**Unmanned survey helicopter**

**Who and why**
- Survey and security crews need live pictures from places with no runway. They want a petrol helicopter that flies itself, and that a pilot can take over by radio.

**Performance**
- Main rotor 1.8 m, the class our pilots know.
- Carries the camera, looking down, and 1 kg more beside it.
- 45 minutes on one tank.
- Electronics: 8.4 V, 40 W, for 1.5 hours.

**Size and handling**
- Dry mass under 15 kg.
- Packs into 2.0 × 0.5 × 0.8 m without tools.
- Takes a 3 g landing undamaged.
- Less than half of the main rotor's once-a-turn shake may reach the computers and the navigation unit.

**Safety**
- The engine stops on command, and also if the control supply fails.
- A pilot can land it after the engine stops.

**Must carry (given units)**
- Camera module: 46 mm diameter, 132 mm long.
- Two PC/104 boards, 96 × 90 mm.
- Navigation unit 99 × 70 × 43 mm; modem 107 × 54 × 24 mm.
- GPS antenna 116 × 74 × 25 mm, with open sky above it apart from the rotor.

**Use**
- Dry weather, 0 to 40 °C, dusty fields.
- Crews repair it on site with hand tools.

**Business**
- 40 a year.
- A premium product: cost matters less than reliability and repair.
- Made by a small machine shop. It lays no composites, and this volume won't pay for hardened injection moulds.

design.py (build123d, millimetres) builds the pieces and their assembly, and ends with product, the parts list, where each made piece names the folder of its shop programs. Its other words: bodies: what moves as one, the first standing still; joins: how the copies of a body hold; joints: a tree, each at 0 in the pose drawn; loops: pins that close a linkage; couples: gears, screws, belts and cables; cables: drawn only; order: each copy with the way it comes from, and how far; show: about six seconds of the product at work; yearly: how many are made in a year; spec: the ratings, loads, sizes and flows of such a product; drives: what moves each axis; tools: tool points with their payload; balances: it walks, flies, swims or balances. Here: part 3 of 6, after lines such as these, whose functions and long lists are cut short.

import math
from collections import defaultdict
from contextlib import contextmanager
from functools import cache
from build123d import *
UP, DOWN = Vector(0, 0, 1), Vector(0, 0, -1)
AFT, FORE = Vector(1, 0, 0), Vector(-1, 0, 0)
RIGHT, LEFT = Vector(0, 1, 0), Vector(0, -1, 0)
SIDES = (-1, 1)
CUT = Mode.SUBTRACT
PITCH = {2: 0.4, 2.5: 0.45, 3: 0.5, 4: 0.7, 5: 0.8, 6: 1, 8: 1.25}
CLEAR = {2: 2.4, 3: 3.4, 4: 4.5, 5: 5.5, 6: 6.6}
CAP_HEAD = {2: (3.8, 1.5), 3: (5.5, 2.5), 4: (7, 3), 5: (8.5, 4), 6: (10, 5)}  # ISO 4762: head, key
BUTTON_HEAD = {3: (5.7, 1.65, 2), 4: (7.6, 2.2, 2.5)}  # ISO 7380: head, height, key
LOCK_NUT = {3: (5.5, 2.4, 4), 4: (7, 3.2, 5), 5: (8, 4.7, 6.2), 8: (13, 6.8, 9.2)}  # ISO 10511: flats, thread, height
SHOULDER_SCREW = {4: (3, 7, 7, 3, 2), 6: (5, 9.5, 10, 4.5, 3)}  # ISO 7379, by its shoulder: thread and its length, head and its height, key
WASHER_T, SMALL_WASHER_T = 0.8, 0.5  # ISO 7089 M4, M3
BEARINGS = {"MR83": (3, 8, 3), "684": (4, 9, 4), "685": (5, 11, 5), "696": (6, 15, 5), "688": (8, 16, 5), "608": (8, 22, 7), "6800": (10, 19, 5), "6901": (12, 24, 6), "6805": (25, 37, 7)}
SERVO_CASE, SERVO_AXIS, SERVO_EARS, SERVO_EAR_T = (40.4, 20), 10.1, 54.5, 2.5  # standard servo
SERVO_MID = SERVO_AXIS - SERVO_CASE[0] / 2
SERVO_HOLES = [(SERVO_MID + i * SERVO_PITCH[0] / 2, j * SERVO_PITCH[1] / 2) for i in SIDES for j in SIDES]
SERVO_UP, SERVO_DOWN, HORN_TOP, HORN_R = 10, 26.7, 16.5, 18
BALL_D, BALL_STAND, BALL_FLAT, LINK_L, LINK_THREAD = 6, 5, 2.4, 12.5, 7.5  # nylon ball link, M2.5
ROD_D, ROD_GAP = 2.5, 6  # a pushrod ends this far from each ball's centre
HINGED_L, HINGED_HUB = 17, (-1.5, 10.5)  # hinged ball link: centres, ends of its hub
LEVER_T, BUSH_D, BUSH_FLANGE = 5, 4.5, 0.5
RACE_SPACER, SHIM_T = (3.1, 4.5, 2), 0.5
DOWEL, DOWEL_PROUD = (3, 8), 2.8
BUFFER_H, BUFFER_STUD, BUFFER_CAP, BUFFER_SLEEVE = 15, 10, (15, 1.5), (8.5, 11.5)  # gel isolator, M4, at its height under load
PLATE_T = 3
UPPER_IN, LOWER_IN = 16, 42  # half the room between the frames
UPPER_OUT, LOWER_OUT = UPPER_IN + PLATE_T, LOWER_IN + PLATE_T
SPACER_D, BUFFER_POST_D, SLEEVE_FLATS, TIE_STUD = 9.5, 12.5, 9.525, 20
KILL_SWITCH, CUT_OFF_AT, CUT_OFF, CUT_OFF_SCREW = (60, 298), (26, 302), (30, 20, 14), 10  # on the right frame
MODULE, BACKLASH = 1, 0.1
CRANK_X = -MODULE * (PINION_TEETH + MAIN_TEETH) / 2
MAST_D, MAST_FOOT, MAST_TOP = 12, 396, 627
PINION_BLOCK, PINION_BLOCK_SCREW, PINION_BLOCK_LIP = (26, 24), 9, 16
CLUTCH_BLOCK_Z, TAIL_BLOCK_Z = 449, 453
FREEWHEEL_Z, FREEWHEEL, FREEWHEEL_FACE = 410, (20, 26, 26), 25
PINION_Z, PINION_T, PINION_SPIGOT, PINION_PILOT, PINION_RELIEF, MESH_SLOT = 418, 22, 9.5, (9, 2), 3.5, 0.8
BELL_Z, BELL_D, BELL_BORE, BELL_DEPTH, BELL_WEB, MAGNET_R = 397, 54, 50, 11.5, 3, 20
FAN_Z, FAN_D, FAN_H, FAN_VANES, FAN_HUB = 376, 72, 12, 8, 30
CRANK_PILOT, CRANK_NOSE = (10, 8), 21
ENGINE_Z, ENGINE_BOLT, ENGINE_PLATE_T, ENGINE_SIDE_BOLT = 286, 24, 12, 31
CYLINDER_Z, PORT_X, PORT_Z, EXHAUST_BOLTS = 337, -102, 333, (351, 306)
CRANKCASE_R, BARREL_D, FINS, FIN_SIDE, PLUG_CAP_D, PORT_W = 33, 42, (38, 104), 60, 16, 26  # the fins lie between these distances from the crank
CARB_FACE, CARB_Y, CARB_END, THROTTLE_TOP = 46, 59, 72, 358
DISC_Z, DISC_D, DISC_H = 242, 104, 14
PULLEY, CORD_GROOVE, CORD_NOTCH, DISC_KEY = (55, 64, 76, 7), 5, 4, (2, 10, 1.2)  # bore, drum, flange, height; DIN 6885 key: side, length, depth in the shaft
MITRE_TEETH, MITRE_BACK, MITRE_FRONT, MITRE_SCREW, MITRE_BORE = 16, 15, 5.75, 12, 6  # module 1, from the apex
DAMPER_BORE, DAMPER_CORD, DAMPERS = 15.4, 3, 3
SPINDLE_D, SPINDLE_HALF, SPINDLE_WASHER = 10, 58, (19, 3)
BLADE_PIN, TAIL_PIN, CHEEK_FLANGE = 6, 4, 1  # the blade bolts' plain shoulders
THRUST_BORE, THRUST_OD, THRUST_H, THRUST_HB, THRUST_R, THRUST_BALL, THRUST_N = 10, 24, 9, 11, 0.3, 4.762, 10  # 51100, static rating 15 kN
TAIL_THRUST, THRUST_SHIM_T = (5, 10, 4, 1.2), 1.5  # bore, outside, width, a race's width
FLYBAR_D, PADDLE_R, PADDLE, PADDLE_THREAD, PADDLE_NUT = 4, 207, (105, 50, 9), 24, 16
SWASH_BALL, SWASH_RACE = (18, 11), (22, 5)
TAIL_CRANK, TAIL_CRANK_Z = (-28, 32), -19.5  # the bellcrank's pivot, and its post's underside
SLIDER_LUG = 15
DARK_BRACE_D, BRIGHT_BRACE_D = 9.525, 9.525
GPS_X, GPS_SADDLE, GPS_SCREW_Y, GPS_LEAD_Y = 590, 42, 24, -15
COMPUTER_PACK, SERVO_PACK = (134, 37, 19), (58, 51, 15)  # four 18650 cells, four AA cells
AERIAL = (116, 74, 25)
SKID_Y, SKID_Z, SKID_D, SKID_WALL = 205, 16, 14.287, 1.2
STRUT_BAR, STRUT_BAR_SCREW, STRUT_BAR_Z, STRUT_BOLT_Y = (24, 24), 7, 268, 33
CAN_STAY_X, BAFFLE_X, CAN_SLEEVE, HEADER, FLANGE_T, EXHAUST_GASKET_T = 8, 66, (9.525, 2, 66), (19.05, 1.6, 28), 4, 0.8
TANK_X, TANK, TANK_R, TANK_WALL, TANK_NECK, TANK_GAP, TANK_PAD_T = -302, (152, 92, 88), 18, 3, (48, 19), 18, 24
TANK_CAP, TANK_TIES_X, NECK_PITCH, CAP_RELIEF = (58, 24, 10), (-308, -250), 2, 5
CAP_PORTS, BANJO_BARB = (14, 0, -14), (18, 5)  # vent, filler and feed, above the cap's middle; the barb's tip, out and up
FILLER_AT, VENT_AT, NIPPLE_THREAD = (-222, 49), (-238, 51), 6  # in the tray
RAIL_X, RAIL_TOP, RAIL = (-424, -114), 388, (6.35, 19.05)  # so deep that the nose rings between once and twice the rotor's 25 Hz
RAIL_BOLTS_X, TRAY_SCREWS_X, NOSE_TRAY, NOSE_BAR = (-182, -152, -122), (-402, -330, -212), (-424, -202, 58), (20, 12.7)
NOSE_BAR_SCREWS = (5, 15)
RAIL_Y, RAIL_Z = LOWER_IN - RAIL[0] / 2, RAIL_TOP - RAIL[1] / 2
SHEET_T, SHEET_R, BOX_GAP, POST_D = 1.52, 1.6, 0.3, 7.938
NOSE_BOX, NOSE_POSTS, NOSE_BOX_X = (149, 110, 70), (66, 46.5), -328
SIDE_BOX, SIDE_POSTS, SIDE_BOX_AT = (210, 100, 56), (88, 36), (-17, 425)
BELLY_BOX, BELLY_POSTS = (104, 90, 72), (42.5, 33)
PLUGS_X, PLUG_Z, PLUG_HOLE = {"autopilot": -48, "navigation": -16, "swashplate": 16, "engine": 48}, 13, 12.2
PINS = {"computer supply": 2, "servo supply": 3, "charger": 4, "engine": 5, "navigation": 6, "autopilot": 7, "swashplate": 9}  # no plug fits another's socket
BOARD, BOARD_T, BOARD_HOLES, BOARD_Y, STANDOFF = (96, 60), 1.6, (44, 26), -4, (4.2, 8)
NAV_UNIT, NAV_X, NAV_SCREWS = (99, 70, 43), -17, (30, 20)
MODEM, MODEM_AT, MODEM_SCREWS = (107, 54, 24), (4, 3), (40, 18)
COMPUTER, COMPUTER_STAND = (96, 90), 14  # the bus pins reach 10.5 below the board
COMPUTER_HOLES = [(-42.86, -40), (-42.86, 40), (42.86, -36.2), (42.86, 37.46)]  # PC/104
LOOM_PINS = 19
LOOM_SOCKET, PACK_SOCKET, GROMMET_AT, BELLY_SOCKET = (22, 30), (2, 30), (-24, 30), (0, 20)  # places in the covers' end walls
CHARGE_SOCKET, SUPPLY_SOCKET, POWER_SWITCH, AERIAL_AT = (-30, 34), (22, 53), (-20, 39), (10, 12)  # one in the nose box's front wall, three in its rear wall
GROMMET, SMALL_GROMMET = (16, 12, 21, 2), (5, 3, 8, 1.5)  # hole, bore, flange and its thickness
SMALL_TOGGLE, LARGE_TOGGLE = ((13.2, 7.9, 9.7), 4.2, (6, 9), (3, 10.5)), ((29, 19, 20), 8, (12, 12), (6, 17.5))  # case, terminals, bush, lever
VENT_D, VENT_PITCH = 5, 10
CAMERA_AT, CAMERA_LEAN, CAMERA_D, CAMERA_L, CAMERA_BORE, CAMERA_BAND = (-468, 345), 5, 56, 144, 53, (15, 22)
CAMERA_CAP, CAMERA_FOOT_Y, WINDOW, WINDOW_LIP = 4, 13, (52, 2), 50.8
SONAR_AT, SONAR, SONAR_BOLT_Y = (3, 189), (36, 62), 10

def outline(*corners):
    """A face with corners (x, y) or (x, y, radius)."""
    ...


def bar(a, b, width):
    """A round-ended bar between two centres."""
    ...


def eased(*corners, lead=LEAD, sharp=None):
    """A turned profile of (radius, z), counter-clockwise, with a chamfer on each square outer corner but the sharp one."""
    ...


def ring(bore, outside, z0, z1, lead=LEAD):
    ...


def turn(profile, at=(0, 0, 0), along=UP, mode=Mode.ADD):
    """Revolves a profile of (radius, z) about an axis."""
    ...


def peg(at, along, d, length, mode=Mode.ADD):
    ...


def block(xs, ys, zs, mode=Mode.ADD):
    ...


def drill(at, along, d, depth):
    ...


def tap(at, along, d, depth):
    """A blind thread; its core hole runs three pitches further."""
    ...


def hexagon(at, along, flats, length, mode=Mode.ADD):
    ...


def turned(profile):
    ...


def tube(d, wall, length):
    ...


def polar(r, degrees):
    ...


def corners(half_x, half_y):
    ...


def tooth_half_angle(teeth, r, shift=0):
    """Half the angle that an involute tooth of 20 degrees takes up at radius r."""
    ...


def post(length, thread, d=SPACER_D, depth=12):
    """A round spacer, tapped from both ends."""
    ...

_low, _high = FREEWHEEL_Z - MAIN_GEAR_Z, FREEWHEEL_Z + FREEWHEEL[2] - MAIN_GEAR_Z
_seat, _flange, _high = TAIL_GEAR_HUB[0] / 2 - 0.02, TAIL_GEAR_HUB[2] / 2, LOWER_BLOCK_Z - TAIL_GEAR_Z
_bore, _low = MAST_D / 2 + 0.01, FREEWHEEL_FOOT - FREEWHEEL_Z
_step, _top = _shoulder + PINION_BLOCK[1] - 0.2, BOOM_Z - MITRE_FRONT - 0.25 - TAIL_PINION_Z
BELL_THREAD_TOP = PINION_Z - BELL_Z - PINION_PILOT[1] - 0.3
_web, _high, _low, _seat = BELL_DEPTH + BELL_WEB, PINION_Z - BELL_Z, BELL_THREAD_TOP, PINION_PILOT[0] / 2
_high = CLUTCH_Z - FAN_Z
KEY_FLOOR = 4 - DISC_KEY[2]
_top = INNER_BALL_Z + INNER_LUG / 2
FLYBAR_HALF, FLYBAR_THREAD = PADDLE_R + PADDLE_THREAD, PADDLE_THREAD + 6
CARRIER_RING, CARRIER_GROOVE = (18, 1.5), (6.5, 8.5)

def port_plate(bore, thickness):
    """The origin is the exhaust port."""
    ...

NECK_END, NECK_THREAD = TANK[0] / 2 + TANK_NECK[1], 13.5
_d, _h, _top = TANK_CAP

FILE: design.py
# ---------------------------------------------------------------- nose, boxes and camera

def make_nose_rail():
    """x as in the product."""
    width, height = RAIL
    with BuildPart() as rail:
        block(RAIL_X, (-width / 2, width / 2), (-height / 2, height / 2))
        for x, d in [(x, 4) for x in RAIL_BOLTS_X] + [(RAIL_X[0] + x, CLEAR[3]) for x in NOSE_BAR_SCREWS]:
            drill((x, -width / 2, 0), RIGHT, d, width)
        for x in TRAY_SCREWS_X:
            tap((x, 0, height / 2), DOWN, 3, 8)
    return rail.part


def make_nose_bar():
    half = LOWER_IN - RAIL[0]
    with BuildPart() as piece:
        block((0, NOSE_BAR[0]), (-half, half), (-NOSE_BAR[1] / 2, NOSE_BAR[1] / 2))
        for side in SIDES:
            for x in NOSE_BAR_SCREWS:
                tap((x, side * half, 0), (0, -side, 0), 3, 7)
            tap((0, side * CAMERA_FOOT_Y, 0), AFT, 4, 11)
    return piece.part


TIE, STEEL_TIE = (4.8, 1.3), (4.6, 0.3)


def make_nose_tray():
    """x as in the product."""
    front, back, half = NOSE_TRAY
    with BuildPart() as tray:
        with BuildSketch():
            add(outline((front, -LOWER_IN, 3), (front + 16, -half, 6), (back - 24, -half, 6), (back, -LOWER_IN, 3), (back, LOWER_IN, 3), (back - 24, half, 6), (front + 16, half, 6), (front, LOWER_IN, 3)))
            with Locations(*[(x, side * RAIL_Y) for x in TRAY_SCREWS_X for side in SIDES]):
                Circle(CLEAR[3] / 2, mode=CUT)
            with Locations(*[(NOSE_BOX_X + x, y) for x, y in corners(*NOSE_POSTS)]):
                Circle(CLEAR[4] / 2, mode=CUT)
            for hole, d in ((FILLER_AT, CLEAR[5]), (VENT_AT, 5.6)):  # the vent hose is a push fit
                with Locations(hole):
                    Circle(d / 2, mode=CUT)
            with Locations(*[(x, side * (TANK[1] / 2 + 2)) for x in TANK_TIES_X for side in SIDES]):
                SlotCenterToCenter(TIE[0] + 1, 4, mode=CUT)
        extrude(amount=PLATE_T)
    return tray.part


def channel(half, height):
    """A folded U, open toward +y, with the underside of its web on y = 0."""
    t, r = SHEET_T, SHEET_R
    return outline((-half, height), (-half, 0, r + t), (half, 0, r + t), (half, height), (half - t, height), (half - t, t, r), (t - half, t, r), (t - half, height))


def box_base(size, posts, floor=(), wall=()):
    """Floor and long walls. floor: holes (x, y, d); wall: holes (side, x, z, d) in the wall at -y or +y."""
    length, width, height = size
    with BuildPart() as base:
        with BuildSketch(Plane.YZ):
            add(channel(width / 2, height))
        extrude(amount=length / 2, both=True)
        for x, y, d in [(*at, CLEAR[4]) for at in corners(*posts)] + list(floor):
            drill((x, y, 0), UP, d, SHEET_T)
        for side, x, z, d in wall:
            drill((x, side * width / 2, z), (0, -side, 0), d, SHEET_T)
    return base.part


def box_cover(size, posts, top=(), end=()):
    """Top and end walls, between the base's walls; z = 0 is its outer face. top: holes (x, y, d); end: holes (side, y, depth, d) in the wall at -x or +x."""
    length, width, height = size
    with BuildPart() as cover:
        with BuildSketch(Plane.XZ):
            add(channel(length / 2, height - SHEET_T - SHEET_R))
        extrude(amount=width / 2 - SHEET_T - BOX_GAP, both=True)
        for x, y, d in [(*at, CLEAR[4]) for at in corners(*posts)] + list(top):
            drill((x, y, 0), UP, d, SHEET_T)
        for side, y, z, d in end:
            drill((side * length / 2, y, z), (-side, 0, 0), d, SHEET_T)
    return cover.part


BOARD_STANDOFFS = [(x, BOARD_Y + y) for x, y in corners(*BOARD_HOLES)]


def make_nose_box():
    return box_base(NOSE_BOX, NOSE_POSTS, [(*at, STANDOFF[0]) for at in BOARD_STANDOFFS], [(-1, x, PLUG_Z, PLUG_HOLE) for x in PLUGS_X.values()])


def make_nose_box_cover():
    return box_cover(NOSE_BOX, NOSE_POSTS, [(NAV_X + x, y, CLEAR[3]) for x, y in corners(*NAV_SCREWS)] + [(NAV_X, 0, 12)], [(-1, *CHARGE_SOCKET, PLUG_HOLE), (1, *SUPPLY_SOCKET, PLUG_HOLE), (1, *POWER_SWITCH, PLUG_HOLE), (1, *AERIAL_AT, SMALL_GROMMET[0])])


def make_side_box():
    """The rotor's wash goes in at the top, over the computers, and out toward the frames."""
    inlets = [(1, VENT_PITCH * (i - 5.5), VENT_PITCH * (j + 2), VENT_D) for i in range(12) for j in range(3)]
    outlets = [(side * VENT_PITCH * i, VENT_PITCH * j, VENT_D) for side in SIDES for i in (6, 7) for j in range(-4, 5)]
    return box_base(SIDE_BOX, SIDE_POSTS, [(*at, STANDOFF[0]) for at in COMPUTER_HOLES] + outlets, inlets)


def make_side_box_cover():
    return box_cover(SIDE_BOX, SIDE_POSTS, [(MODEM_AT[0] + x, y - MODEM_AT[1], CLEAR[3]) for x, y in corners(*MODEM_SCREWS)] + [(MODEM_AT[0], -MODEM_AT[1], 12)], [(-1, *LOOM_SOCKET, 20.2), (1, *PACK_SOCKET, PLUG_HOLE)] + [(side, *GROMMET_AT, GROMMET[0]) for side in SIDES])


def make_belly_box():
    return box_base(BELLY_BOX, BELLY_POSTS, [(0, side * STRUT_BOLT_Y, CLEAR[4]) for side in SIDES])


def make_belly_box_cover():
    return box_cover(BELLY_BOX, BELLY_POSTS, end=[(-1, *BELLY_SOCKET, PLUG_HOLE)])


def box_post(size):
    return post(size[2] - 2 * SHEET_T, 4, POST_D, 10)


def make_nose_box_post():
    return box_post(NOSE_BOX)


def make_side_box_post():
    return box_post(SIDE_BOX)


def make_belly_box_post():
    return box_post(BELLY_BOX)


def make_switch_board():
    with BuildPart() as board:
        with BuildSketch():
            RectangleRounded(*BOARD, 3)
            with Locations(*corners(*BOARD_HOLES)):
                Circle(3.2 / 2, mode=CUT)
        extrude(amount=BOARD_T)
    return board.part


_top = CAMERA_L / 2
CAMERA_PROFILE = eased((WINDOW[0] / 2 + 0.1, -_top), (CAMERA_D / 2, -_top), (CAMERA_D / 2, _top), (CAMERA_BORE / 2, _top), (CAMERA_BORE / 2, 8 - _top), (WINDOW_LIP / 2, 8 - _top), (WINDOW_LIP / 2, 4 - _top), (WINDOW[0] / 2 + 0.1, 4 - _top))
CAMERA_SCREW_Z = CAMERA_L / 2 - 5


def make_camera_housing():
    with BuildPart() as housing:
        turn(CAMERA_PROFILE)
        drill((-CAMERA_D, 0, CAMERA_SCREW_Z), AFT, CLEAR[3], 2 * CAMERA_D)
    return housing.part


CAMERA_CAP_PROFILE = eased((21.5, -10), (CAMERA_BORE / 2 - 0.15, -10), (CAMERA_BORE / 2 - 0.15, 0), (CAMERA_D / 2, 0), (CAMERA_D / 2, CAMERA_CAP), (0, CAMERA_CAP), (0, 0), (21.5, 0))
CAMERA_PLUG_X, CAMERA_LEAD_X, CAMERA_SCREW_Y = -6, 14, 14


def make_camera_cap():
    with BuildPart() as cap:
        turn(CAMERA_CAP_PROFILE)
        drill((-CAMERA_D, 0, CAMERA_SCREW_Z - CAMERA_L / 2), AFT, 3, 2 * CAMERA_D)
        for x, y, d in ((CAMERA_PLUG_X, 0, 8.5), (CAMERA_LEAD_X, 0, 6), (0, -CAMERA_SCREW_Y, CLEAR[3]), (0, CAMERA_SCREW_Y, CLEAR[3])):
            drill((x, y, 0), UP, d, CAMERA_CAP)
    return cap.part


CAMERA_PLANE = Plane((CAMERA_AT[0], 0, CAMERA_AT[1]), x_dir=(math.cos(math.radians(CAMERA_LEAN)), 0, math.sin(math.radians(CAMERA_LEAN))), z_dir=(-math.sin(math.radians(CAMERA_LEAN)), 0, math.cos(math.radians(CAMERA_LEAN))))
CAMERA_EAR, CAMERA_FOOT_T = (-CAMERA_D / 2 - 8, 5), 10
NOSE_FACE = Vector(RAIL_X[0], 0, RAIL_Z)

def make_camera_clamp():
    """A slit band on a foot; the origin is the middle of the nose bar's face."""
    lean = Plane(CAMERA_PLANE.origin - NOSE_FACE, CAMERA_PLANE.x_dir, CAMERA_PLANE.z_dir).offset(CAMERA_BAND[0])
    with BuildPart() as clamp:
        with BuildSketch(lean):
            Circle(CAMERA_D / 2 + 3)
            with Locations((CAMERA_EAR[0] + 2, 0)):
                Rectangle(13, 2 * CAMERA_EAR[1])
        extrude(amount=CAMERA_BAND[1] / 2, both=True)
        with BuildSketch(Plane.XZ):
            Polygon((0, 6), (-CAMERA_FOOT_T, 6), (-17, -6), (-17, -26), (-8, -24), (0, -7), align=None)
        extrude(amount=8, both=True)
        block((-CAMERA_FOOT_T, 0), (-CAMERA_FOOT_Y - 6, CAMERA_FOOT_Y + 6), (-6, 6))
        drill(lean.from_local_coords((0, 0, -40)), lean.z_dir, CAMERA_D, 80)
        with BuildSketch(lean):
            with Locations((CAMERA_EAR[0], 0)):
                Rectangle(24, 2)
        extrude(amount=CAMERA_BAND[1], both=True, mode=CUT)
        drill(lean.from_local_coords((CAMERA_EAR[0], -10, 0)), RIGHT, CLEAR[3], 20)
        for side in SIDES:
            drill((0, side * CAMERA_FOOT_Y, 0), FORE, CLEAR[4], CAMERA_FOOT_T)
    return clamp.part


SONAR_ROOT = Vector(CRANK_X + LOWER_IN, 0, ENGINE_Z - ENGINE_PLATE_T / 2)


def make_sonar_bracket():
    """The origin is the middle of the engine plate's rear face."""
    x, z, half = SONAR_AT[0] - SONAR_ROOT.X, SONAR_AT[1] - SONAR_ROOT.Z, SONAR_BOLT_Y + 6
    with BuildPart() as bracket:
        with BuildSketch(Plane.XZ):
            add(outline((0, 6), (0, -8), (17, -24, 8), (17, z + 28, 10), (x - 9, z + 8), (x - 9, z), (x + 12, z), (x + 12, z + 4), (34, z + 30, 10), (34, -22, 10), (5, 6)))
        extrude(amount=3, both=True)
        block((0, 5), (-half, half), (-6, 6))
        block((x - 9, x + 12), (-half, half), (z, z + 4))
        for side in SIDES:
            drill((0, side * SONAR_BOLT_Y, 0), AFT, CLEAR[4], 5)
            drill((x, side * SONAR_BOLT_Y, z), UP, CLEAR[3], 4)
    return bracket.part


# ---------------------------------------------------------------- bought parts

def shank(d, length):
    turn([(0, -length), (0.38 * d, -length), (d / 2, 0.12 * d - length), (d / 2, 0), (0, 0)])


def make_cap_screw(d, length):
    head, key = CAP_HEAD[d]
    with BuildPart() as screw:
        shank(d, length)
        peg((0, 0, 0), UP, head, d)
        hexagon((0, 0, d), DOWN, key, 0.55 * d, CUT)
    return screw.part


def make_button_screw(d, length):
    head, height, key = BUTTON_HEAD[d]
    with BuildPart() as screw:
        shank(d, length)
        turn([(0, 0), (head / 2, 0), (head / 2, 0.15 * height), (0.42 * head, 0.55 * height), (0.24 * head, height), (0, height)])
        hexagon((0, 0, height), DOWN, key, 0.65 * height, CUT)
    return screw.part


def make_shoulder_screw(shoulder, length):
    d, thread_length, head, height, key = SHOULDER_SCREW[shoulder]
    with BuildPart() as screw:
        shank(d, length + thread_length)
        peg((0, 0, 0), DOWN, shoulder - 0.02, length)
        peg((0, 0, 0), UP, head, height)
        hexagon((0, 0, height), DOWN, key, 0.55 * height, CUT)
    return screw.part


def make_disc_key():
    """As it lies in the crankshaft; the origin is the starter disc's."""
    side, length, _ = DISC_KEY
    with BuildPart() as key:
        with BuildSketch(Plane.YZ.offset(KEY_FLOOR)):
            with Locations((0, -DISC_H / 2)):
                SlotOverall(length, side, rotation=90)
        extrude(amount=side)
    return key.part


def make_tapping_screw():
    with BuildPart() as screw:
        turn([(0, -9.5), (0.3, -9.5), (1.45, -7.2), (1.45, 0), (2.75, 0), (2.75, 1.4), (1.8, 2.4), (0, 2.4)])
        block((-1.4, 1.4), (-0.35, 0.35), (1.1, 3), CUT)
        block((-0.35, 0.35), (-1.4, 1.4), (1.1, 3), CUT)
    return screw.part


def make_set_screw(d, length):
    with BuildPart() as screw:
        shank(d, length)
        hexagon((0, 0, 0), DOWN, d / 2, 0.4 * length, CUT)
    return screw.part


def make_lock_nut(d):
    flats, thread, height = LOCK_NUT[d]
    with BuildPart() as nut:
        hexagon((0, 0, 0), UP, flats, thread)
        peg((0, 0, 0), UP, 0.92 * flats, height)
        drill((0, 0, 0), UP, d, height)
    return nut.part


def make_nut(d, flats, height):
    with BuildPart() as nut:
        hexagon((0, 0, 0), UP, flats, height)
        Hole(d / 2)
    return nut.part


def make_washer(bore, outside, thickness):
    return tube(outside, (outside - bore) / 2, thickness)


def make_pin(d, length):
    return turned(ring(0, d, 0, length, 0.2))


def make_bearing_ring(size, inner):
    bore, outside, width = BEARINGS[size]
    split = bore + 0.32 * (outside - bore)
    return turned(ring(bore, split, 0, width, 0.15) if inner else ring(split + 0.3, outside, 0, width, 0.15))


def grooved_washer(bore, outside):
    with BuildPart() as washer:
        Cylinder(outside / 2, (THRUST_H - 0.55 * THRUST_BALL) / 2, align=(Align.CENTER, Align.CENTER, Align.MIN))
        Cylinder(bore / 2, THRUST_H, mode=Mode.SUBTRACT)
        fillet(washer.edges().filter_by(GeomType.CIRCLE).group_by(Axis.Z)[0], THRUST_R)
        with Locations((0, 0, THRUST_H / 2 + 0.02 * THRUST_BALL - 0.02)):
            Torus((THRUST_BORE + THRUST_OD) / 4, 0.52 * THRUST_BALL, mode=Mode.SUBTRACT)  # the groove that the balls run in
    return washer.part


def make_thrust_housing_washer():
    return grooved_washer(THRUST_HB, THRUST_OD)


def make_thrust_balls():
    with BuildPart() as balls:
        Cylinder((THRUST_BORE + THRUST_OD) / 4 + 0.58 * THRUST_BALL, 0.35 * THRUST_BALL)  # the cage
        Cylinder((THRUST_BORE + THRUST_OD) / 4 - 0.58 * THRUST_BALL, THRUST_H, mode=Mode.SUBTRACT)
        with PolarLocations((THRUST_BORE + THRUST_OD) / 4, THRUST_N):
            Sphere(THRUST_BALL / 2)
    return Pos(0, 0, THRUST_H / 2) * balls.part


def make_thrust_shaft_washer():
    return Location((0, 0, THRUST_H), (180, 0, 0)) * grooved_washer(THRUST_BORE, THRUST_OD - 0.2)


def make_thrust_race(size, tight):
    """The loose race faces the hub; the tight one is drawn with the cage."""
    bore, outside, width, race = size
    return make_washer(bore, outside - 0.2, width - race) if tight else make_washer(bore + 0.2, outside, race)


def make_o_ring(bore, cord):
    with BuildPart() as seal:
        Torus((bore + cord) / 2, cord / 2)
    return seal.part


def make_ball_link():
    """The ball's centre is the origin, its screw lies along z, and the rod leaves along +x."""
    with BuildPart() as link:
        peg((0, 0, -1.2), UP, 9, 2.4)
        turn([(0, 3.6), (1.1, 3.6), (2.1, 5.6), (2.3, LINK_L), (0, LINK_L)], along=AFT)
        Sphere(BALL_D / 2 + 0.03, mode=CUT)
        drill((LINK_L, 0, 0), FORE, ROD_D, LINK_THREAD)
    return link.part


def make_link_ball():
    with BuildPart() as ball:
        Sphere(BALL_D / 2)
        turn([(0, -BALL_STAND), (2.1, -BALL_STAND), (2.1, -4.4), (1.55, -3.6), (1.55, 0), (0, 0)])
        block((-3, 3), (-3, 3), (BALL_FLAT, 4), CUT)
        drill((0, 0, -BALL_STAND), UP, 2.1, 10)
    return ball.part


def make_hinged_link():
    """Hinged about x; its ball lies below, with the screw along y."""
    first, last = HINGED_HUB[0] + 0.05, HINGED_HUB[1] - 0.1
    with BuildPart() as link:
        peg((first, 0, 0), AFT, 6.4, last - first)
        with BuildSketch(Plane.XZ):
            Polygon((first, 0), (first, -8), (-3.2, 3.2 - HINGED_L), (3.2, 3.2 - HINGED_L), (last - 3, 0), align=None)
            with Locations((0, -HINGED_L)):
                Circle(4.5)
        extrude(amount=1.2, both=True)
        with Locations((0, 0, -HINGED_L)):
            Sphere(BALL_D / 2 + 0.03, mode=CUT)
        drill((first, 0, 0), AFT, 3.5, 20)
    return link.part


BALL_STUD = -TAIL_CRANK_Z + SHIM_T + LEVER_T / 2 - SLIDER_LUG


def make_ball_stud():
    with BuildPart() as stud:
        shank(2, 3.5)
        hexagon((0, 0, 0), UP, 4, 2)
        peg((0, 0, 0), UP, 2.6, BALL_STUD)
        with Locations((0, 0, BALL_STUD)):
            Sphere(2.5)
    return stud.part


def make_swash_ball():
    with BuildPart() as ball:
        Sphere(SWASH_BALL[0] / 2)
        Box(20, 20, SWASH_BALL[1], mode=Mode.INTERSECT)
        Hole(MAST_D / 2 + 0.03)
    return ball.part


def make_swash_race():
    with BuildPart() as race:
        turn(ring(0, SWASH_RACE[0], -SWASH_RACE[1] / 2, SWASH_RACE[1] / 2))
        Sphere(SWASH_BALL[0] / 2 + 0.03, mode=CUT)
    return race.part


def make_mitre_gear():
    """The apex is the origin, the hub toward +z, and a tooth and the set screw on +x."""
    pitch_r, back = MODULE * MITRE_TEETH / 2, MODULE * MITRE_TEETH / math.sqrt(2)  # back cone's radius
    virtual, toe = 2 * back / MODULE, MITRE_FRONT / (pitch_r + 1.25 * MODULE / math.sqrt(2))

    def point(height, side, turn_by):
        r = pitch_r + height / math.sqrt(2)
        return Vector(*polar(r, turn_by + side * tooth_half_angle(virtual, back + height) * (back + height) / r), 2 * pitch_r - r)

    root = -1.25 * MODULE / math.sqrt(2)
    with BuildPart() as gear:
        turn([(MITRE_BORE / 2 + 0.01, MITRE_FRONT), ((pitch_r + root) * toe, MITRE_FRONT), (pitch_r + root, pitch_r - root), (6, pitch_r - root + 1), (6, MITRE_BACK - 0.5), (4.5, MITRE_BACK - 0.5), (4.5, MITRE_BACK), (MITRE_BORE / 2 + 0.01, MITRE_BACK)])
        heights = (-1.5, -0.7, 0, 0.5, 1)
        heel = [point(h * MODULE, -1, 0) for h in heights] + [point(h * MODULE, 1, 0) for h in heights[::-1]]
        tooth = Solid.make_loft([Wire.make_polygon([Vector(p.X, p.Y, 2 * pitch_r - p.X) * k for p in heel]) for k in (toe + 0.01, 0.99)], ruled=True)
        with PolarLocations(0, MITRE_TEETH):
            add(tooth)
        drill((0, 0, MITRE_SCREW), AFT, 3, 7)
    return gear.part


def make_servo_case():
    """The ears' underside is z = 0 and the output the z axis; the long end lies toward -x."""
    with BuildPart() as case:
        with BuildSketch(Plane.XY.offset(-SERVO_DOWN)):
            with Locations((SERVO_MID, 0)):
                RectangleRounded(*SERVO_CASE, 1.5)
        extrude(amount=SERVO_DOWN + SERVO_UP)
        with BuildSketch():
            with Locations((SERVO_MID, 0)):
                RectangleRounded(SERVO_EARS, SERVO_CASE[1] - 2, 1.5)
            with Locations(*SERVO_HOLES):
                Circle(CLEAR[3] / 2, mode=CUT)
        extrude(amount=SERVO_EAR_T)
        peg((0, 0, SERVO_UP), UP, 13, 1.6)
        drill((0, 0, SERVO_UP - 4), UP, 6, 6)
    return case.part


def make_servo_output():
    with BuildPart() as output:
        peg((0, 0, SERVO_UP - 4), UP, 5.9, HORN_TOP - SERVO_UP + 3)
        drill((0, 0, HORN_TOP), DOWN, 3, 6)
    return output.part


def make_servo_horn():
    """Splined on the output; it points to +x."""
    with BuildPart() as horn:
        peg((0, 0, SERVO_UP + 1.8), UP, 9, HORN_TOP - SERVO_UP - 1.8)
        with BuildSketch(Plane.XY.offset(HORN_TOP)):
            add(bar((0, 0), (HORN_R, 0), 6))
        extrude(amount=-4)
        drill((HORN_R, 0, HORN_TOP), DOWN, 2, 4)
        drill((0, 0, HORN_TOP - 1), DOWN, 5.9, 5)
        drill((0, 0, HORN_TOP), DOWN, 3.2, 1)
    return horn.part


EXHAUST_FACE, CARB_SCREWS = FLANGE_T + EXHAUST_GASKET_T - LOWER_OUT, [(side * 9.9, 0) for side in SIDES]


def make_engine():
    """Crankcase, magneto, finned cylinder, plug and intake; the origin is the crank axis on the mounting face."""
    port, cylinder = PORT_X - CRANK_X, CYLINDER_Z - ENGINE_Z
    with BuildPart() as engine:
        turn([(0, -38), (22, -38), (26, -34), (26, 0), (30, 0), (30, 16), (CRANKCASE_R, 22), (CRANKCASE_R, 80), (30, FAN_Z - ENGINE_Z - 2), (0, FAN_Z - ENGINE_Z - 2)])
        with BuildSketch():
            RectangleRounded(62, 62, 7)
        extrude(amount=12)
        peg((-20, 0, cylinder), FORE, BARREL_D, FINS[1] - 20)
        with BuildSketch(*[Plane.YZ.offset(-x) for x in range(FINS[0] + 2, FINS[1], 6)]):
            with Locations((0, cylinder)):
                RectangleRounded(FIN_SIDE, FIN_SIDE, 8)
        extrude(amount=2)
        peg((-FINS[1], 0, cylinder), FORE, PLUG_CAP_D, 24)  # resistor plug in its suppressed cap
        block((port - PORT_W / 2, port + PORT_W / 2), (EXHAUST_FACE, -10), (EXHAUST_BOLTS[1] - ENGINE_Z - 6, EXHAUST_BOLTS[0] - ENGINE_Z + 8))
        peg((port, 0, cylinder), RIGHT, PORT_W, CARB_FACE)
        drill((port, CARB_FACE, cylinder), LEFT, 14, 15)
        for x, z in CARB_SCREWS:
            drill((port + x, CARB_FACE, cylinder + z), LEFT, 3, 10)
        drill((port, EXHAUST_FACE, PORT_Z - ENGINE_Z), RIGHT, 15.5, 22)
        drill((0, 0, -40), UP, 14.06, 140)
        for x, y in corners(ENGINE_BOLT, ENGINE_BOLT):
            drill((x, y, 0), UP, 5, 10)
        for z in EXHAUST_BOLTS:
            drill((port, EXHAUST_FACE, z - ENGINE_Z), RIGHT, 5, 12)
    return engine.part


def make_carburettor():
    """It comes off the engine while the shroud is fitted; the origin is the middle of the throttle."""
    face, end = CARB_FACE - CARB_Y, CARB_END - CARB_Y
    with BuildPart() as carburettor:
        block((-16, 16), (face, end), (-15, 15))
        peg((0, end, 0), RIGHT, PORT_W, 19)
        for side in SIDES:  # mixture needles
            peg((-16, side * 6, 6), FORE, 4, 9)
        peg((0, 0, -15), DOWN, 14, 8)  # primer bulb
        peg((-16, 0, -9), FORE, 3.5, 8)  # fuel inlet
        drill((0, face, 0), RIGHT, 14, 60)
        drill((0, 0, -11), UP, 4.06, 30)
        for x, z in CARB_SCREWS:
            drill((x, face, z), RIGHT, CLEAR[3], 60)
            drill((x, end, z), RIGHT, 5.6, 60)
    return carburettor.part


def make_crankshaft():
    low, high, pilot = DISC_Z - ENGINE_Z, FAN_Z - ENGINE_Z, CRANK_PILOT[0] / 2 - 0.01
    with BuildPart() as crank:
        turn(eased((0, low - DISC_H - 11), (4, low - DISC_H - 11), (4, low), (7, low), (7, high), (pilot, high), (pilot, high + CRANK_PILOT[1]), (4, high + CRANK_PILOT[1]), (4, high + CRANK_NOSE), (0, high + CRANK_NOSE)))
        add(Pos(0, 0, low) * make_disc_key(), mode=CUT)
    return crank.part


def make_throttle():
    """Spindle, butterfly and lever, half open; the origin is the middle of the bore."""
    top = THROTTLE_TOP - CYLINDER_Z
    with BuildPart() as throttle:
        peg((0, 0, -10.9), UP, 4, top + 10.9)
        way = Vector(*polar(1, 45))
        peg(way * -0.4, way, 13, 0.8)
        with BuildSketch(Plane.XY.offset(top)):
            add(bar((0, 0), (0, HORN_R), 7))
        extrude(amount=-4)
        drill((0, HORN_R, top), DOWN, 2, 4)
    return throttle.part


def make_air_filter():
    return turned([(12.6, 0), (22, 0), (24, 2), (24, 22), (20, 26), (0, 26), (0, 20), (12.6, 20)])


def make_speed_sensor():
    """The origin is its screw; the Hall element looks down on the bell."""
    drop = CLUTCH_BLOCK_Z + PINION_BLOCK[1] / 2 - BELL_Z - BELL_DEPTH - BELL_WEB - 1.5
    with BuildPart() as sensor:
        block((-3, 0), (-4, 4), (-16, 5))
        block((-10, -2), (-4, 4), (-drop, -10))
        drill((0, 0, 0), FORE, 3.2, 3)
    return sensor.part


def case(size, radius=3, holes=(), depth=8):
    """A bought unit's housing on z = 0, with M3 holes in its underside."""
    with BuildPart() as unit:
        with BuildSketch():
            RectangleRounded(*size[:2], radius)
        extrude(amount=size[2])
        chamfer(unit.edges().group_by(Axis.Z)[-1], min(radius / 2, 1.5))
        for x, y in holes:
            drill((x, y, 0), UP, 3, depth)
    return unit.part


def make_navigation_unit():
    length, width, height = NAV_UNIT
    with BuildPart() as unit:
        add(case((length - 6, width - 2, height - 1), 2, corners(*NAV_SCREWS)))
        for end in SIDES:
            block((end * (length / 2 - 4), end * length / 2), (-width / 2, width / 2), (0, height))
    return unit.part


def make_gps_antenna():
    length, width, height = AERIAL
    with BuildPart() as antenna:
        with BuildSketch():
            RectangleRounded(length, width, 26)
        extrude(amount=height)
        fillet(antenna.edges().group_by(Axis.Z)[-1], 15)
        for x, y in corners(GPS_SADDLE, GPS_SCREW_Y):
            drill((x, y, 0), UP, 3, 6)
    return antenna.part


def make_amplifier():
    """Its clip lies along z."""
    with BuildPart() as amplifier:
        block((-3, 22), (-7, 7), (-21, 21))
        drill((0, 0, -21), UP, DARK_BRACE_D, 42)
    return amplifier.part


def make_computer():
    """Flight and image computers on their spacers."""
    with BuildPart() as stack:
        for z in (0, 17):
            block((-COMPUTER[0] / 2, COMPUTER[0] / 2), (-COMPUTER[1] / 2, COMPUTER[1] / 2), (z, z + 1.6))
            block((-26, 8), (-16, 18), (z + 1.6, z + 10))
            block((14, 32), (-28, 28), (z + 1.6, z + 6))
        block((40.5, 45.5), (-31, 32), (-10.5, 17))  # the stack-through bus
        for x, y in COMPUTER_HOLES:
            peg((x, y, 0), UP, 6, 18.6)
            drill((x, y, 0), UP, 3.2, 20)
    return stack.part


def make_sonar():
    d, length = SONAR
    with BuildPart() as sonar:
        turn([(0, -length - 5), (5, -length - 5), (6, -length), (d / 2 - 2, -length), (d / 2, 2 - length), (d / 2, 0), (0, 0)])
        for side in SIDES:
            drill((0, side * SONAR_BOLT_Y, 0), DOWN, 3, 6)
    return sonar.part


def make_camera():
    with BuildPart() as camera:
        turn([(0, -132), (18, -132), (18, -84), (23, -80), (23, -14), (19, -11), (19, 0), (0, 0)])
        drill((0, 0, -132), UP, 30, 3)
        drill((CAMERA_PLUG_X, 0, 0), DOWN, 8, 8)
        for side in SIDES:
            drill((0, side * CAMERA_SCREW_Y, 0), DOWN, 3, 6)
    return camera.part


def make_video_plug():
    return turned([(0, -CAMERA_CAP - 7), (4.02, -CAMERA_CAP - 7), (4.02, 0), (10, 0), (12, 4), (12, 30), (8, 42), (0, 42)])


def make_buffer():
    """A short steel coil between two studded caps, in a sleeve of gel that damps it."""
    with BuildPart() as buffer:
        turn(ring(*BUFFER_SLEEVE, 0, BUFFER_H))
        for z, way in ((0, UP), (BUFFER_H, DOWN)):
            peg((0, 0, z), way, *BUFFER_CAP)
            peg((0, 0, z), -way, 4, BUFFER_STUD)
    return buffer.part


def make_socket(thread):
    """A round panel socket, its flange on z = 0."""
    return turned([(0, -10), (thread / 2, -10), (thread / 2, 0), (thread / 2 + 1.5, 0), (thread / 2 + 1.5, 1.5), (thread / 2, 1.5), (thread / 2, 7), (0, 7)])


def make_grommet(*size):
    hole, bore, flange, t = size[0] / 2, size[1] / 2, size[2] / 2, size[3]
    return turned([(bore, -SHEET_T - t), (flange - 0.5, -SHEET_T - t), (flange, -SHEET_T), (hole, -SHEET_T), (hole, 0), (flange, 0), (flange - 0.5, t), (bore, t)])


def make_elbow_plug():
    """Screws on to a socket; its lead leaves toward +x."""
    with BuildPart() as plug:
        turn([(6, 2), (7.6, 2), (7.6, 9), (6.4, 10), (6.4, 21), (0, 21), (0, 7), (6, 7)])
        turn([(0, 0), (5, 0), (5, 12), (3.6, 20), (0, 20)], (0, 0, 15), AFT)
    return plug.part


def make_loom_plug():
    """A multipole plug in a flat hood; its leads leave along +z."""
    with BuildPart() as plug:
        with BuildSketch(Plane.XZ):
            add(outline((-18, 2, 2), (18, 2, 2), (18, 34, 4), (10, 50, 2), (-10, 50, 2), (-18, 34, 4)))
        extrude(amount=12, both=True)
        drill((0, 0, 2), UP, 20, 5)
    return plug.part


def make_toggle(size, terminals, bush, lever):
    """The panel's outer face is z = 0; the lever swings along x."""
    length, width, depth = size
    with BuildPart() as switch:
        block((-length / 2, length / 2), (-width / 2, width / 2), (-depth - SHEET_T, -SHEET_T))
        block((-0.4 * length, 0.4 * length), (-0.35 * width, 0.35 * width), (-depth - terminals - SHEET_T, -SHEET_T))
        peg((0, 0, -SHEET_T), UP, *bush)
        peg((0, 0, bush[1] - SHEET_T - 2), (0.11, 0, 1), lever[0], lever[1] + 2)
    return switch.part


CLIP_EYE = 3.4


def make_cable_clip():
    """The leads pass along x."""
    with BuildPart() as clip:
        block((-5, 5), (-5, 5), (0, 1))
        block((-2, 2), (-4.8, 4.8), (0, CLIP_EYE + 3))
        with BuildSketch(Plane.YZ):
            with Locations((0, CLIP_EYE)):
                SlotOverall(7.2, 3.6)
        extrude(amount=5, both=True, mode=CUT)
    return clip.part


def make_nipple():
    """M5 through the tray, with a barb for 4 mm hose on each side."""
    with BuildPart() as nipple:
        turn([(0, -NIPPLE_THREAD - 8), (1.9, -NIPPLE_THREAD - 8), (1.9, -NIPPLE_THREAD), (2.5, -NIPPLE_THREAD), (2.5, 0), (2, 0), (2, 11), (1.8, 12), (0, 12)])
        hexagon((0, 0, 0), UP, 8, 3)
        drill((0, 0, -20), UP, 2, 40)
    return nipple.part


def make_filler_cap():
    return turned([(1.9, 4), (3.5, 4), (3.5, 14), (2.5, 15), (0, 15), (0, 12.5), (1.9, 12.5)])


def make_banjo():
    """M5 through the cap, on its sealing rings; one barb leaves along +x, the other points into the tank."""
    (reach, height), foot = BANJO_BARB, -TANK_CAP[2]
    with BuildPart() as banjo:
        turn([(0, foot - 8), (1.9, foot - 8), (1.9, foot), (2.5, foot), (2.5, 0), (4.5, 0), (4.5, 2 * height), (0, 2 * height)])
        hexagon((0, 0, 2 * height), UP, 8, 3)
        turn([(0, 0), (2, 0), (2, reach - 4), (2.4, reach - 4), (1.8, reach), (0, reach)], (0, 0, height), AFT)
        drill((0, 0, height + 1.5), DOWN, 2.4, 30)
        drill((0, 0, height), AFT, 2, reach)
    return banjo.part


def make_fuel_pickup():  # its hose bends down to the tank's floor; drawn straight
    """A weighted felt on its hose."""
    return turned([(1.85, 0), (3, 0), (3, 118), (5.5, 120), (5.5, 140), (0, 140), (0, 136), (1.85, 136)])


def make_skid_cap():
    return turned([(SKID_D / 2 - 0.1, -20), (9.6, -20), (10.4, 0), (8, 4), (0, 4), (0, 0), (SKID_D / 2 - 0.1, 0)])


def make_tie(half, low, high, low_r, high_r, band=TIE):
    """A cable tie round a section that is 2 x half wide, across x."""
    width, t = band
    with BuildPart() as tie:
        with BuildSketch(Plane.YZ):
            for grow, mode in ((t, Mode.ADD), (0, CUT)):
                add(outline((-half - grow, low - grow, low_r + grow), (half + grow, low - grow, low_r + grow), (half + grow, high + grow, high_r + grow), (-half - grow, high + grow, high_r + grow)), mode=mode)
        extrude(amount=width / 2, both=True)
        block((-4, 4), (half + 0.2, half + 5), (low + low_r + 6, low + low_r + 13))
    return tie.part


# ---------------------------------------------------------------- pieces

BLACK, GOLD, CHAMPAGNE, BRIGHT, STEEL = "#1d1e21 anodised", "#d9c27a anodised", "#d8d0c2 anodised", "aluminium", "steel"
DARK_PLATE, NYLON, WHITE, BLADE_PAINT = "#34373b plastic", "#1b1b1d plastic", "#f1f1ec plastic", "#6b5540 paint"
AL, AL_HARD, AL_SHEET, AL_TUBE = "aluminium 6061-T6", "aluminium 7075-T6", "aluminium 5052-H32", "aluminium 6061-T4"
LAMINATE, ACETAL, BRASS, SHAFT, WIRE = "phenolic laminate", "acetal (POM)", "brass C360", "hardened shaft steel", "stainless steel 304"
SPRING_WIRE, STAINLESS_SHEET = "stainless spring steel 301", "stainless steel 304"

MADE = {  # (material, finish): pieces; each has its function make_<piece> and its folder
    (LAMINATE, DARK_PLATE): ["Upper frame left", "Upper frame right", "Lower frame left", "Lower frame right", "Fin", "GPS plate"],
    (LAMINATE, "#8d8560 plastic"): ["Nose tray", "Clutch liner"],
    (AL, BRIGHT): ["Frame spacer", "Frame sleeve", "Buffer post", "Tray axle", "Servo nut plate", "Mast block", "Pinion block", "Front gearbox", "Front gearbox lid", "Mast collar", "Tail gear hub", "Clutch bell", "Fan", "Boom bush", "Torque tube", "Bright brace", "Tail gearbox", "Gearbox cover", "Fork spacer", "Tail grip", "Nose box post", "Side box post", "Belly box post"],
    (AL, CHAMPAGNE): ["Silencer can", "Silencer tail can", "Silencer front cap", "Silencer rear cap", "Silencer sleeve", "Exhaust header", "Exhaust flange"],
    (AL, BLACK): ["Gyro shelf", "Engine plate", "Strut bar", "Pitch yoke", "Radius arm", "Swash inner ring", "Swash outer ring", "Washout base", "Washout arm", "Head button", "Seesaw", "Mixer", "Flybar cage", "Boom", "Dark brace", "Slider ring", "Tail yoke", "Tail bellcrank", "Tail fork arm", "Nose rail", "Nose bar", "Camera housing", "Camera cap", "Sonar bracket"],
    (AL, GOLD): ["Collective arm", "Servo plate", "Roll bellcrank"],
    (AL, "#6f6450 anodised"): ["Starter disc"],
    (AL_HARD, BLACK): ["Head hub", "Blade grip", "Pitch arm"],
    (AL_TUBE, CHAMPAGNE): ["Exhaust outlet"],
    (AL_TUBE, "#eeeef0 paint"): ["Skid"],
    (AL_SHEET, CHAMPAGNE): ["Silencer baffle"],
    (AL_SHEET, "#f6f6f1 paint"): ["Nose box", "Nose box cover"],
    (AL_SHEET, "#2f3032 paint"): ["Side box", "Side box cover", "Belly box", "Belly box cover"],
    (ACETAL, WHITE): ["Main gear", "Tail drive gear", "Strut", "Bearing carrier"],
    (ACETAL, "#b5ad7c plastic"): ["Tank cap"],
    (BRASS, "brass"): ["Pivot bush", "Race spacer", "Race shim", "Mixer post", "Link sleeve", "Thrust washer", "Damper spacer", "Blade bush", "Tail blade bush", "Flybar spacer", "Slider sleeve"],
    (SHAFT, STEEL): ["Mast", "Spindle", "Tail shaft"],
    ("alloy steel 42CrMo4", "blackened steel"): ["Clutch pinion", "Tail pinion", "Clutch", "Tail hub", "Tube stub", "Tube plug", "Cheek bush", "Tail cheek bush", "Freewheel hub", "Spindle washer", "Thrust shim", "Tail shim"],
    ("case-hardening steel 16MnCr5", STEEL): ["Freewheel sleeve"],
    (SPRING_WIRE, "stainless steel"): ["Flybar"],
    (STAINLESS_SHEET, "stainless steel"): ["Silencer stay"],
    ("spruce", BLADE_PAINT): ["Main blade"],
    (BRASS, BLADE_PAINT): ["Balance bar"],
    (AL_SHEET, BLACK): ["Root doubler"],
    ("PA12", NYLON): ["Fan shroud left", "Fan shroud right", "Boom clamp", "Rod guide", "Brace clamp", "GPS saddle", "Brace end", "Paddle"],
    ("PA12", WHITE): ["Foot half", "Tail blade"],
    ("PA12", "#b9c6d2 plastic"): ["Camera clamp"],
    ("TPU", "#b39a45 plastic"): ["Skid sleeve"],
    ("rubber NBR", "black rubber"): ["Tank gasket"],
    ("foam", "black foam"): ["Tank pad"],
    ("HDPE", "#a9b581 plastic"): ["Tank"],
    ("FR4", "green plastic"): ["Switch board"],
}
PIECES, MAKERS = {}, {}
for (_material, _finish), _names in MADE.items():
    for _name in _names:
        _folder = _name.lower().replace(" ", "_")
        PIECES[_name] = {"folder": _folder, "material": _material, "finish": _finish}
        MAKERS[_name] = globals()["make_" + _folder]


def thread(d, start, end, male=False, pitch=None):
    return {"male": male, "d": d, "pitch": pitch or PITCH[d], "from": list(start), "to": list(end)}


def tapped_up(points, d, depth):
    return [thread(d, (x, y, 0), (x, y, depth)) for x, y in points]


PIECES["Clutch pinion"]["threads"] = [thread(8, (0, 0, -PINION_RELIEF), (0, 0, -PINION_SPIGOT), True, 1)]
PIECES["Clutch bell"]["threads"] = [thread(8, (0, 0, BELL_THREAD_TOP), (0, 0, BELL_DEPTH), False, 1)]
PIECES["Flybar"]["threads"] = [thread(FLYBAR_D, (0, 0, end * (FLYBAR_HALF - FLYBAR_THREAD)), (0, 0, end * FLYBAR_HALF), True) for end in SIDES]
PIECES["Tank"]["threads"] = [thread(TANK_NECK[0], (-NECK_END, 0, 0), (NECK_THREAD - NECK_END, 0, 0), True, NECK_PITCH)]
PIECES["Tank cap"]["threads"] = [thread(TANK_NECK[0], (0, 0, TANK_CAP[2] - TANK_CAP[1]), (0, 0, -CAP_RELIEF), False, NECK_PITCH)]


def buy(piece, what, maker, *sizes, **facts):
    PIECES[piece] = {"bought": what, **facts}
    MAKERS[piece] = lambda: maker(*sizes)
    return piece


for _size in BEARINGS:
    _name, _facts = ("shielded ball bearing MR83ZZ, 3 x 8 x 3", {"material": "bearing steel", "finish": STEEL}) if _size == "MR83" else (f"BEARING {_size}", {})
    buy(f"Bearing {_size} inner", _name, make_bearing_ring, _size, True, **_facts)
    buy(f"Bearing {_size} outer", _name, make_bearing_ring, _size, False, **_facts)
for _d in LOCK_NUT:
    buy(f"Lock nut M{_d}", f"ISO10511 M{_d}", make_lock_nut, _d)
for _d in (4, 5):
    buy(f"Thin nut M{_d}", f"ISO4035 M{_d}", make_nut, _d, LOCK_NUT[_d][0], _d / 2)
buy("Metal lock nut M5", "all-metal prevailing torque nut ISO7042 M5", make_nut, 5, 8, 5.1, material="steel", finish="zinc steel", threads=[thread(5, (0, 0, 0), (0, 0, 5.1))])
buy("Tapping screw", "TAPPING 2.9x9.5", make_tapping_screw)
buy("Washer M3", "ISO7089 M3", make_washer, 3.2, 7, SMALL_WASHER_T)
buy("Washer M4", "ISO7089 M4", make_washer, 4.3, 9, WASHER_T)
buy("Large washer M5", "large or penny washer ISO7093 M5, 15 x 1, zinc steel", make_washer, 5.3, 15, 1, material="steel", finish="zinc steel")
buy("Guide pin", "ISO2338 2x24", make_pin, 2, 24)
buy("Dowel", "ISO2338 {}x{}".format(*DOWEL), make_pin, *DOWEL)
buy("Disc key", "parallel key DIN 6885 A 2 x 2 x 10", make_disc_key, material="steel C45", finish=STEEL)
for _piece, _d, _length in (("Blade bolt", BLADE_PIN, 30), ("Tail blade bolt", TAIL_PIN, 16)):
    _size, _run = SHOULDER_SCREW[_d][:2]
    buy(_piece, f"shoulder screw ISO 7379, {_d} x {_length}, M{_size}, 12.9", make_shoulder_screw, _d, _length, material="alloy steel 42CrMo4", finish="blackened steel", threads=[thread(_size, (0, 0, -_length), (0, 0, -_length - _run), True)])
buy("Damper", f"ORING {SPINDLE_D}x{DAMPER_CORD}", make_o_ring, SPINDLE_D, DAMPER_CORD)
buy("Carrier ring", "ORING {}x{}".format(*CARRIER_RING), make_o_ring, *CARRIER_RING)
buy("Magnet", "MAGNET 4x2", make_pin, 4, 2)
buy("Standoff", "STANDOFF M3x8", make_washer, 3, *STANDOFF)
buy("Tall standoff", f"STANDOFF M3x{COMPUTER_STAND}", make_washer, 3, STANDOFF[0], COMPUTER_STAND)
buy("Stud M4", f"ROD M4x{TIE_STUD}", lambda: turned(ring(0, 4, -TIE_STUD, 0)))
buy("Stud M2.5", "ROD M2.5x14", lambda: turned(ring(0, ROD_D, -14, 0)))
for _piece, _maker, _grams in (("Thrust race loose", make_thrust_housing_washer, 7.4), ("Thrust balls", make_thrust_balls, 5), ("Thrust race tight", make_thrust_shaft_washer, 7.6)):
    buy(_piece, "thrust ball bearing 51100, 10 x 24 x 9", _maker, material="bearing steel 100Cr6", finish=STEEL, grams=_grams)
for _piece, _tight in (("Tail thrust race loose", False), ("Tail thrust race tight", True)):
    buy(_piece, "thrust ball bearing F5-10M, 5 x 10 x 4", make_thrust_race, TAIL_THRUST, _tight, material="bearing steel", finish=STEEL)
buy("Freewheel", "drawn cup roller clutch with bearings HFL2026, 20 x 26 x 26, 28.5 N m", make_washer, *FREEWHEEL, material="bearing steel", finish=STEEL, grams=30)
_name = "nylon ball link M2.5 with 6 mm steel ball for an M2 screw"
buy("Ball link", _name, make_ball_link, material="PA6", finish=NYLON, grams=0.4, threads=[thread(ROD_D, (LINK_L, 0, 0), (LINK_L - LINK_THREAD, 0, 0))])
buy("Link ball", _name, make_link_ball, material="steel", finish="chrome", grams=0.7)
_name = "nylon radius link, 17 mm, with 6 mm steel ball for an M2 screw"
buy("Hinged link", _name, make_hinged_link, material="PA6", finish=NYLON, grams=0.8)
buy("Hinged link ball", _name, make_link_ball, material="steel", finish="chrome", grams=0.7)
buy("Ball stud", "ball stud M2, 5 mm ball", make_ball_stud, material="steel", finish="chrome", threads=[thread(2, (0, 0, 0), (0, 0, -3.5), True)])
_name = "spherical plain bearing 12 x 22, 20 deg tilt"
buy("Swash ball", _name, make_swash_ball, material="bearing steel", finish="chrome")
buy("Swash race", _name, make_swash_race, material="bearing steel", finish=STEEL)
buy("Mitre gear", "steel mitre gear, module 1, 16 teeth, bore 6, teeth induction hardened to 50 HRC", make_mitre_gear, material="steel C45", finish="blackened steel", threads=[thread(3, (MITRE_BORE / 2, 0, MITRE_SCREW), (6, 0, MITRE_SCREW))])
_name = "hobby servo standard 60 g, digital, metal gears, 4.8 to 6.8 V, 2 N m, with aluminium horn"
buy("Servo case", _name, make_servo_case, material="PA6-GF30", finish=NYLON, grams=58)
buy("Servo output", _name, make_servo_output, material="steel", finish=STEEL, grams=1.5, threads=[thread(3, (0, 0, HORN_TOP - 1), (0, 0, HORN_TOP - 6))])
buy("Servo horn", _name, make_servo_horn, material="aluminium", finish=BLACK, grams=2, threads=[thread(2, (HORN_R, 0, HORN_TOP), (HORN_R, 0, HORN_TOP - 4))])
_name, _low, _high = "air-cooled two-stroke petrol motor (engine) 26 cc, 1.8 kW at 12000 rpm, with magneto and carburettor", DISC_Z - ENGINE_Z - DISC_H, FAN_Z - ENGINE_Z
_exhaust = [thread(5, (PORT_X - CRANK_X, EXHAUST_FACE, z - ENGINE_Z), (PORT_X - CRANK_X, EXHAUST_FACE + 12, z - ENGINE_Z)) for z in EXHAUST_BOLTS]
_intake = [thread(3, *[(PORT_X - CRANK_X + x, y, CYLINDER_Z - ENGINE_Z + z) for y in (CARB_FACE, CARB_FACE - 10)]) for x, z in CARB_SCREWS]
buy("Engine", _name, make_engine, material="aluminium A380", finish="#3c3f40 paint", grams=1415, threads=tapped_up(corners(ENGINE_BOLT, ENGINE_BOLT), 5, 10) + _exhaust + _intake)
buy("Carburettor", _name, make_carburettor, material="aluminium A380", finish=BRIGHT, grams=120)
buy("Crankshaft", _name, make_crankshaft, material="steel", finish=STEEL, grams=175, threads=[thread(8, (0, 0, _high + CRANK_PILOT[1]), (0, 0, _high + CRANK_NOSE), True, 1), thread(8, (0, 0, _low + 1), (0, 0, _low - 11), True)])
buy("Throttle", _name, make_throttle, material="brass", finish="brass", grams=7, threads=[thread(2, (0, HORN_R, THROTTLE_TOP - CYLINDER_Z), (0, HORN_R, THROTTLE_TOP - CYLINDER_Z - 4))])

buy("Exhaust gasket", "the engine's exhaust gasket, graphite on a steel core, 0.8 mm", port_plate, 16, EXHAUST_GASKET_T, material="steel", finish="#4a4b4d paint", grams=3)
buy("Air filter", "foam air filter with a rubber neck and its clip, 26 mm", make_air_filter, material="foam", finish="black foam", grams=20)
buy("Ignition cut-off", "potted ignition cut-off relay, coil 5 V 40 mA, contact closed at rest", case, CUT_OFF, 2, _holes := [(side * CUT_OFF_SCREW, 0) for side in SIDES], material="PA6", finish=NYLON, grams=15, threads=tapped_up(_holes, 3, 8))
buy("Speed sensor", "Hall speed sensor 5 V 10 mA", make_speed_sensor, material="PA6", finish=NYLON, grams=5)
buy("Tail gyro", "heading-hold tail gyro 5 V 80 mA, on foam tape", case, (27, 27, 20), material="aluminium", finish=BRIGHT, grams=27)
buy("Navigation unit", "inertial and GPS navigation unit with compass, 8.4 V 4 W", make_navigation_unit, material="aluminium", finish="#2b2d30 paint", grams=420, threads=tapped_up(corners(*NAV_SCREWS), 3, 8))
buy("Modem", "data and video radio modem 8.4 V 6 W", case, MODEM, 3, corners(*MODEM_SCREWS), material="aluminium", finish="#3a3c3d paint", grams=230, threads=tapped_up(corners(*MODEM_SCREWS), 3, 8))
buy("GPS antenna", "active GPS antenna 5 V 50 mA", make_gps_antenna, material="ASA", finish=WHITE, grams=190, threads=tapped_up(corners(GPS_SADDLE, GPS_SCREW_Y), 3, 6))
buy("Computer", "PC/104 flight and image computers with frame grabber and converter, 8.4 V 24 W", make_computer, material="FR4", finish="green plastic", grams=380)
buy("Receiver", "9-channel radio control receiver 4.8 V 20 mA, on foam tape", case, (56, 34, 20), material="ABS", finish=NYLON, grams=40)
buy("Servo battery", "NiMH pack 4.8 V 2.5 Ah with resettable fuse, on hook-and-loop tape", case, SERVO_PACK, 5, material="nickel", finish="#2a5c9a plastic", grams=125)
buy("Computer battery", "lithium-ion pack 8.4 V 35 Wh with protection board and thermistor, on hook-and-loop tape", case, COMPUTER_PACK, 5, material="steel", finish="#2a5c9a plastic", grams=215)
buy("Sonar", "ultrasonic altimeter 5 V 100 mA", make_sonar, material="aluminium", finish="#aeb5ac paint", grams=110, threads=tapped_up([(0, side * SONAR_BOLT_Y) for side in SIDES], 3, -6))
buy("Camera", "zoom video camera module 8.4 V 4 W", make_camera, material="aluminium", finish=NYLON, grams=330, threads=tapped_up([(0, side * CAMERA_SCREW_Y) for side in SIDES], 3, -6))
buy("Camera window", "glass disc 52 x 2", make_pin, *WINDOW, material="glass", finish="clear")
buy("Video plug", "video plug with moulded boot", make_video_plug, material="PVC", finish="#d9d6b4 plastic", grams=18)
buy("GPS amplifier", "in-line GPS amplifier 5 V 20 mA, with a clip for 9.5 mm tube", make_amplifier, material="aluminium", finish=NYLON, grams=25)
for _piece, _free in (("Buffer", 18), ("Short buffer", 12)):  # a box's weight squeezes the first, and stretches the second, to the same height
    buy(_piece, f"silicone gel isolator with inner coil 15 x {_free} M4, two studs 10 mm, 0.8 N/mm each way, for 0.2 to 0.4 kg", make_buffer, material="silicone", finish="black rubber", grams=8, threads=[thread(4, (0, 0, z), (0, 0, z + way * BUFFER_STUD), True) for z, way in ((0, -1), (BUFFER_H, 1))])
for _d, _pins in [(12, pins) for pins in PINS.values()] + [(20, LOOM_PINS)]:
    _what = f"{_d} mm, {_pins} pins, {13 if _pins < 4 else 5 if _pins < 8 else 3} A a pin"
    buy(f"Socket {_pins} pole", f"keyed round panel socket, {_what}", make_socket, _d, material="zinc", finish="nickel", grams=_d * 0.7, threads=[thread(_d, (0, 0, 0), (0, 0, -10), True, 1), thread(_d, (0, 0, 2), (0, 0, 7), True, 1)])
    if _d == 12:
        buy(f"Elbow plug {_pins} pole", f"keyed round elbow plug, {_what}", make_elbow_plug, material="zinc", finish="#35302c plastic", grams=14, threads=[thread(12, (0, 0, 2), (0, 0, 7), False, 1)])
    buy(f"Panel nut M{_d}", f"panel nut M{_d}x1", make_nut, _d, _d + 2, 2.5, material="brass", finish="nickel", threads=[thread(_d, (0, 0, 0), (0, 0, 2.5), False, 1)])
for _piece, _size in (("Grommet", GROMMET), ("Small grommet", SMALL_GROMMET)):
    buy(_piece, "rubber grommet for a {0} mm hole, {0} x {1}, 1.5 mm panel".format(*_size), make_grommet, *_size, material="rubber", finish="black rubber", flexible=True)
buy("Cable clip", "self-adhesive nylon cable clip, 10 x 10, for two 3 mm leads", make_cable_clip, material="PA6", finish=NYLON)
buy("Socket cap", "screw-on dust cap for a 12 mm round socket", lambda: turned([(6, 2), (7.6, 2), (7.6, 8.5), (7, 9), (0, 9), (0, 7), (6, 7)]), material="brass", finish="nickel", grams=4, threads=[thread(12, (0, 0, 2), (0, 0, 7), False, 1)])
buy("Loom plug", "keyed plug with flat hood, 20 mm, 19 pins, 3 A a pin", make_loom_plug, material="ABS", finish="#bcc6a6 plastic", grams=35, threads=[thread(20, (0, 0, 2), (0, 0, 7), False, 1)])
for _piece, _what, _size, _pitch, _grams in (("Kill switch", "M6, on-off, SPST, 3 A", SMALL_TOGGLE, 0.75, 4.3), ("Power switch", "M12, on-on, DPDT, 10 A", LARGE_TOGGLE, 1, 31)):
    _d, _length = _size[2]
    buy(_piece, f"toggle switch {_what} 250 V", make_toggle, *_size, material="brass", finish="nickel", grams=_grams, threads=[thread(_d, (0, 0, -SHEET_T), (0, 0, _length - SHEET_T), True, _pitch)])
buy("Panel nut M6", "panel nut M6x0.75", make_nut, 6, 8, 2, material="brass", finish="nickel", threads=[thread(6, (0, 0, 0), (0, 0, 2), False, 0.75)])
buy("Fuel banjo", "banjo hose barb M5 with two FKM sealing rings, hose 4 mm, brass", make_banjo, material="brass", finish="brass", threads=[thread(5, (0, 0, 0), (0, 0, -TANK_CAP[2]), True)])
buy("Filler nipple", "bulkhead hose barb M5, hose 4 mm, brass", make_nipple, material="brass", finish="brass", threads=[thread(5, (0, 0, 0), (0, 0, -NIPPLE_THREAD), True)])
buy("Filler cap", "push-on FKM cap for a 4 mm barb", make_filler_cap, material="rubber FKM", finish="black rubber")
buy("Fuel pickup", "felt fuel pickup on 4 mm petrol hose", make_fuel_pickup, material="rubber FKM", finish="#c9b94a plastic", grams=16)
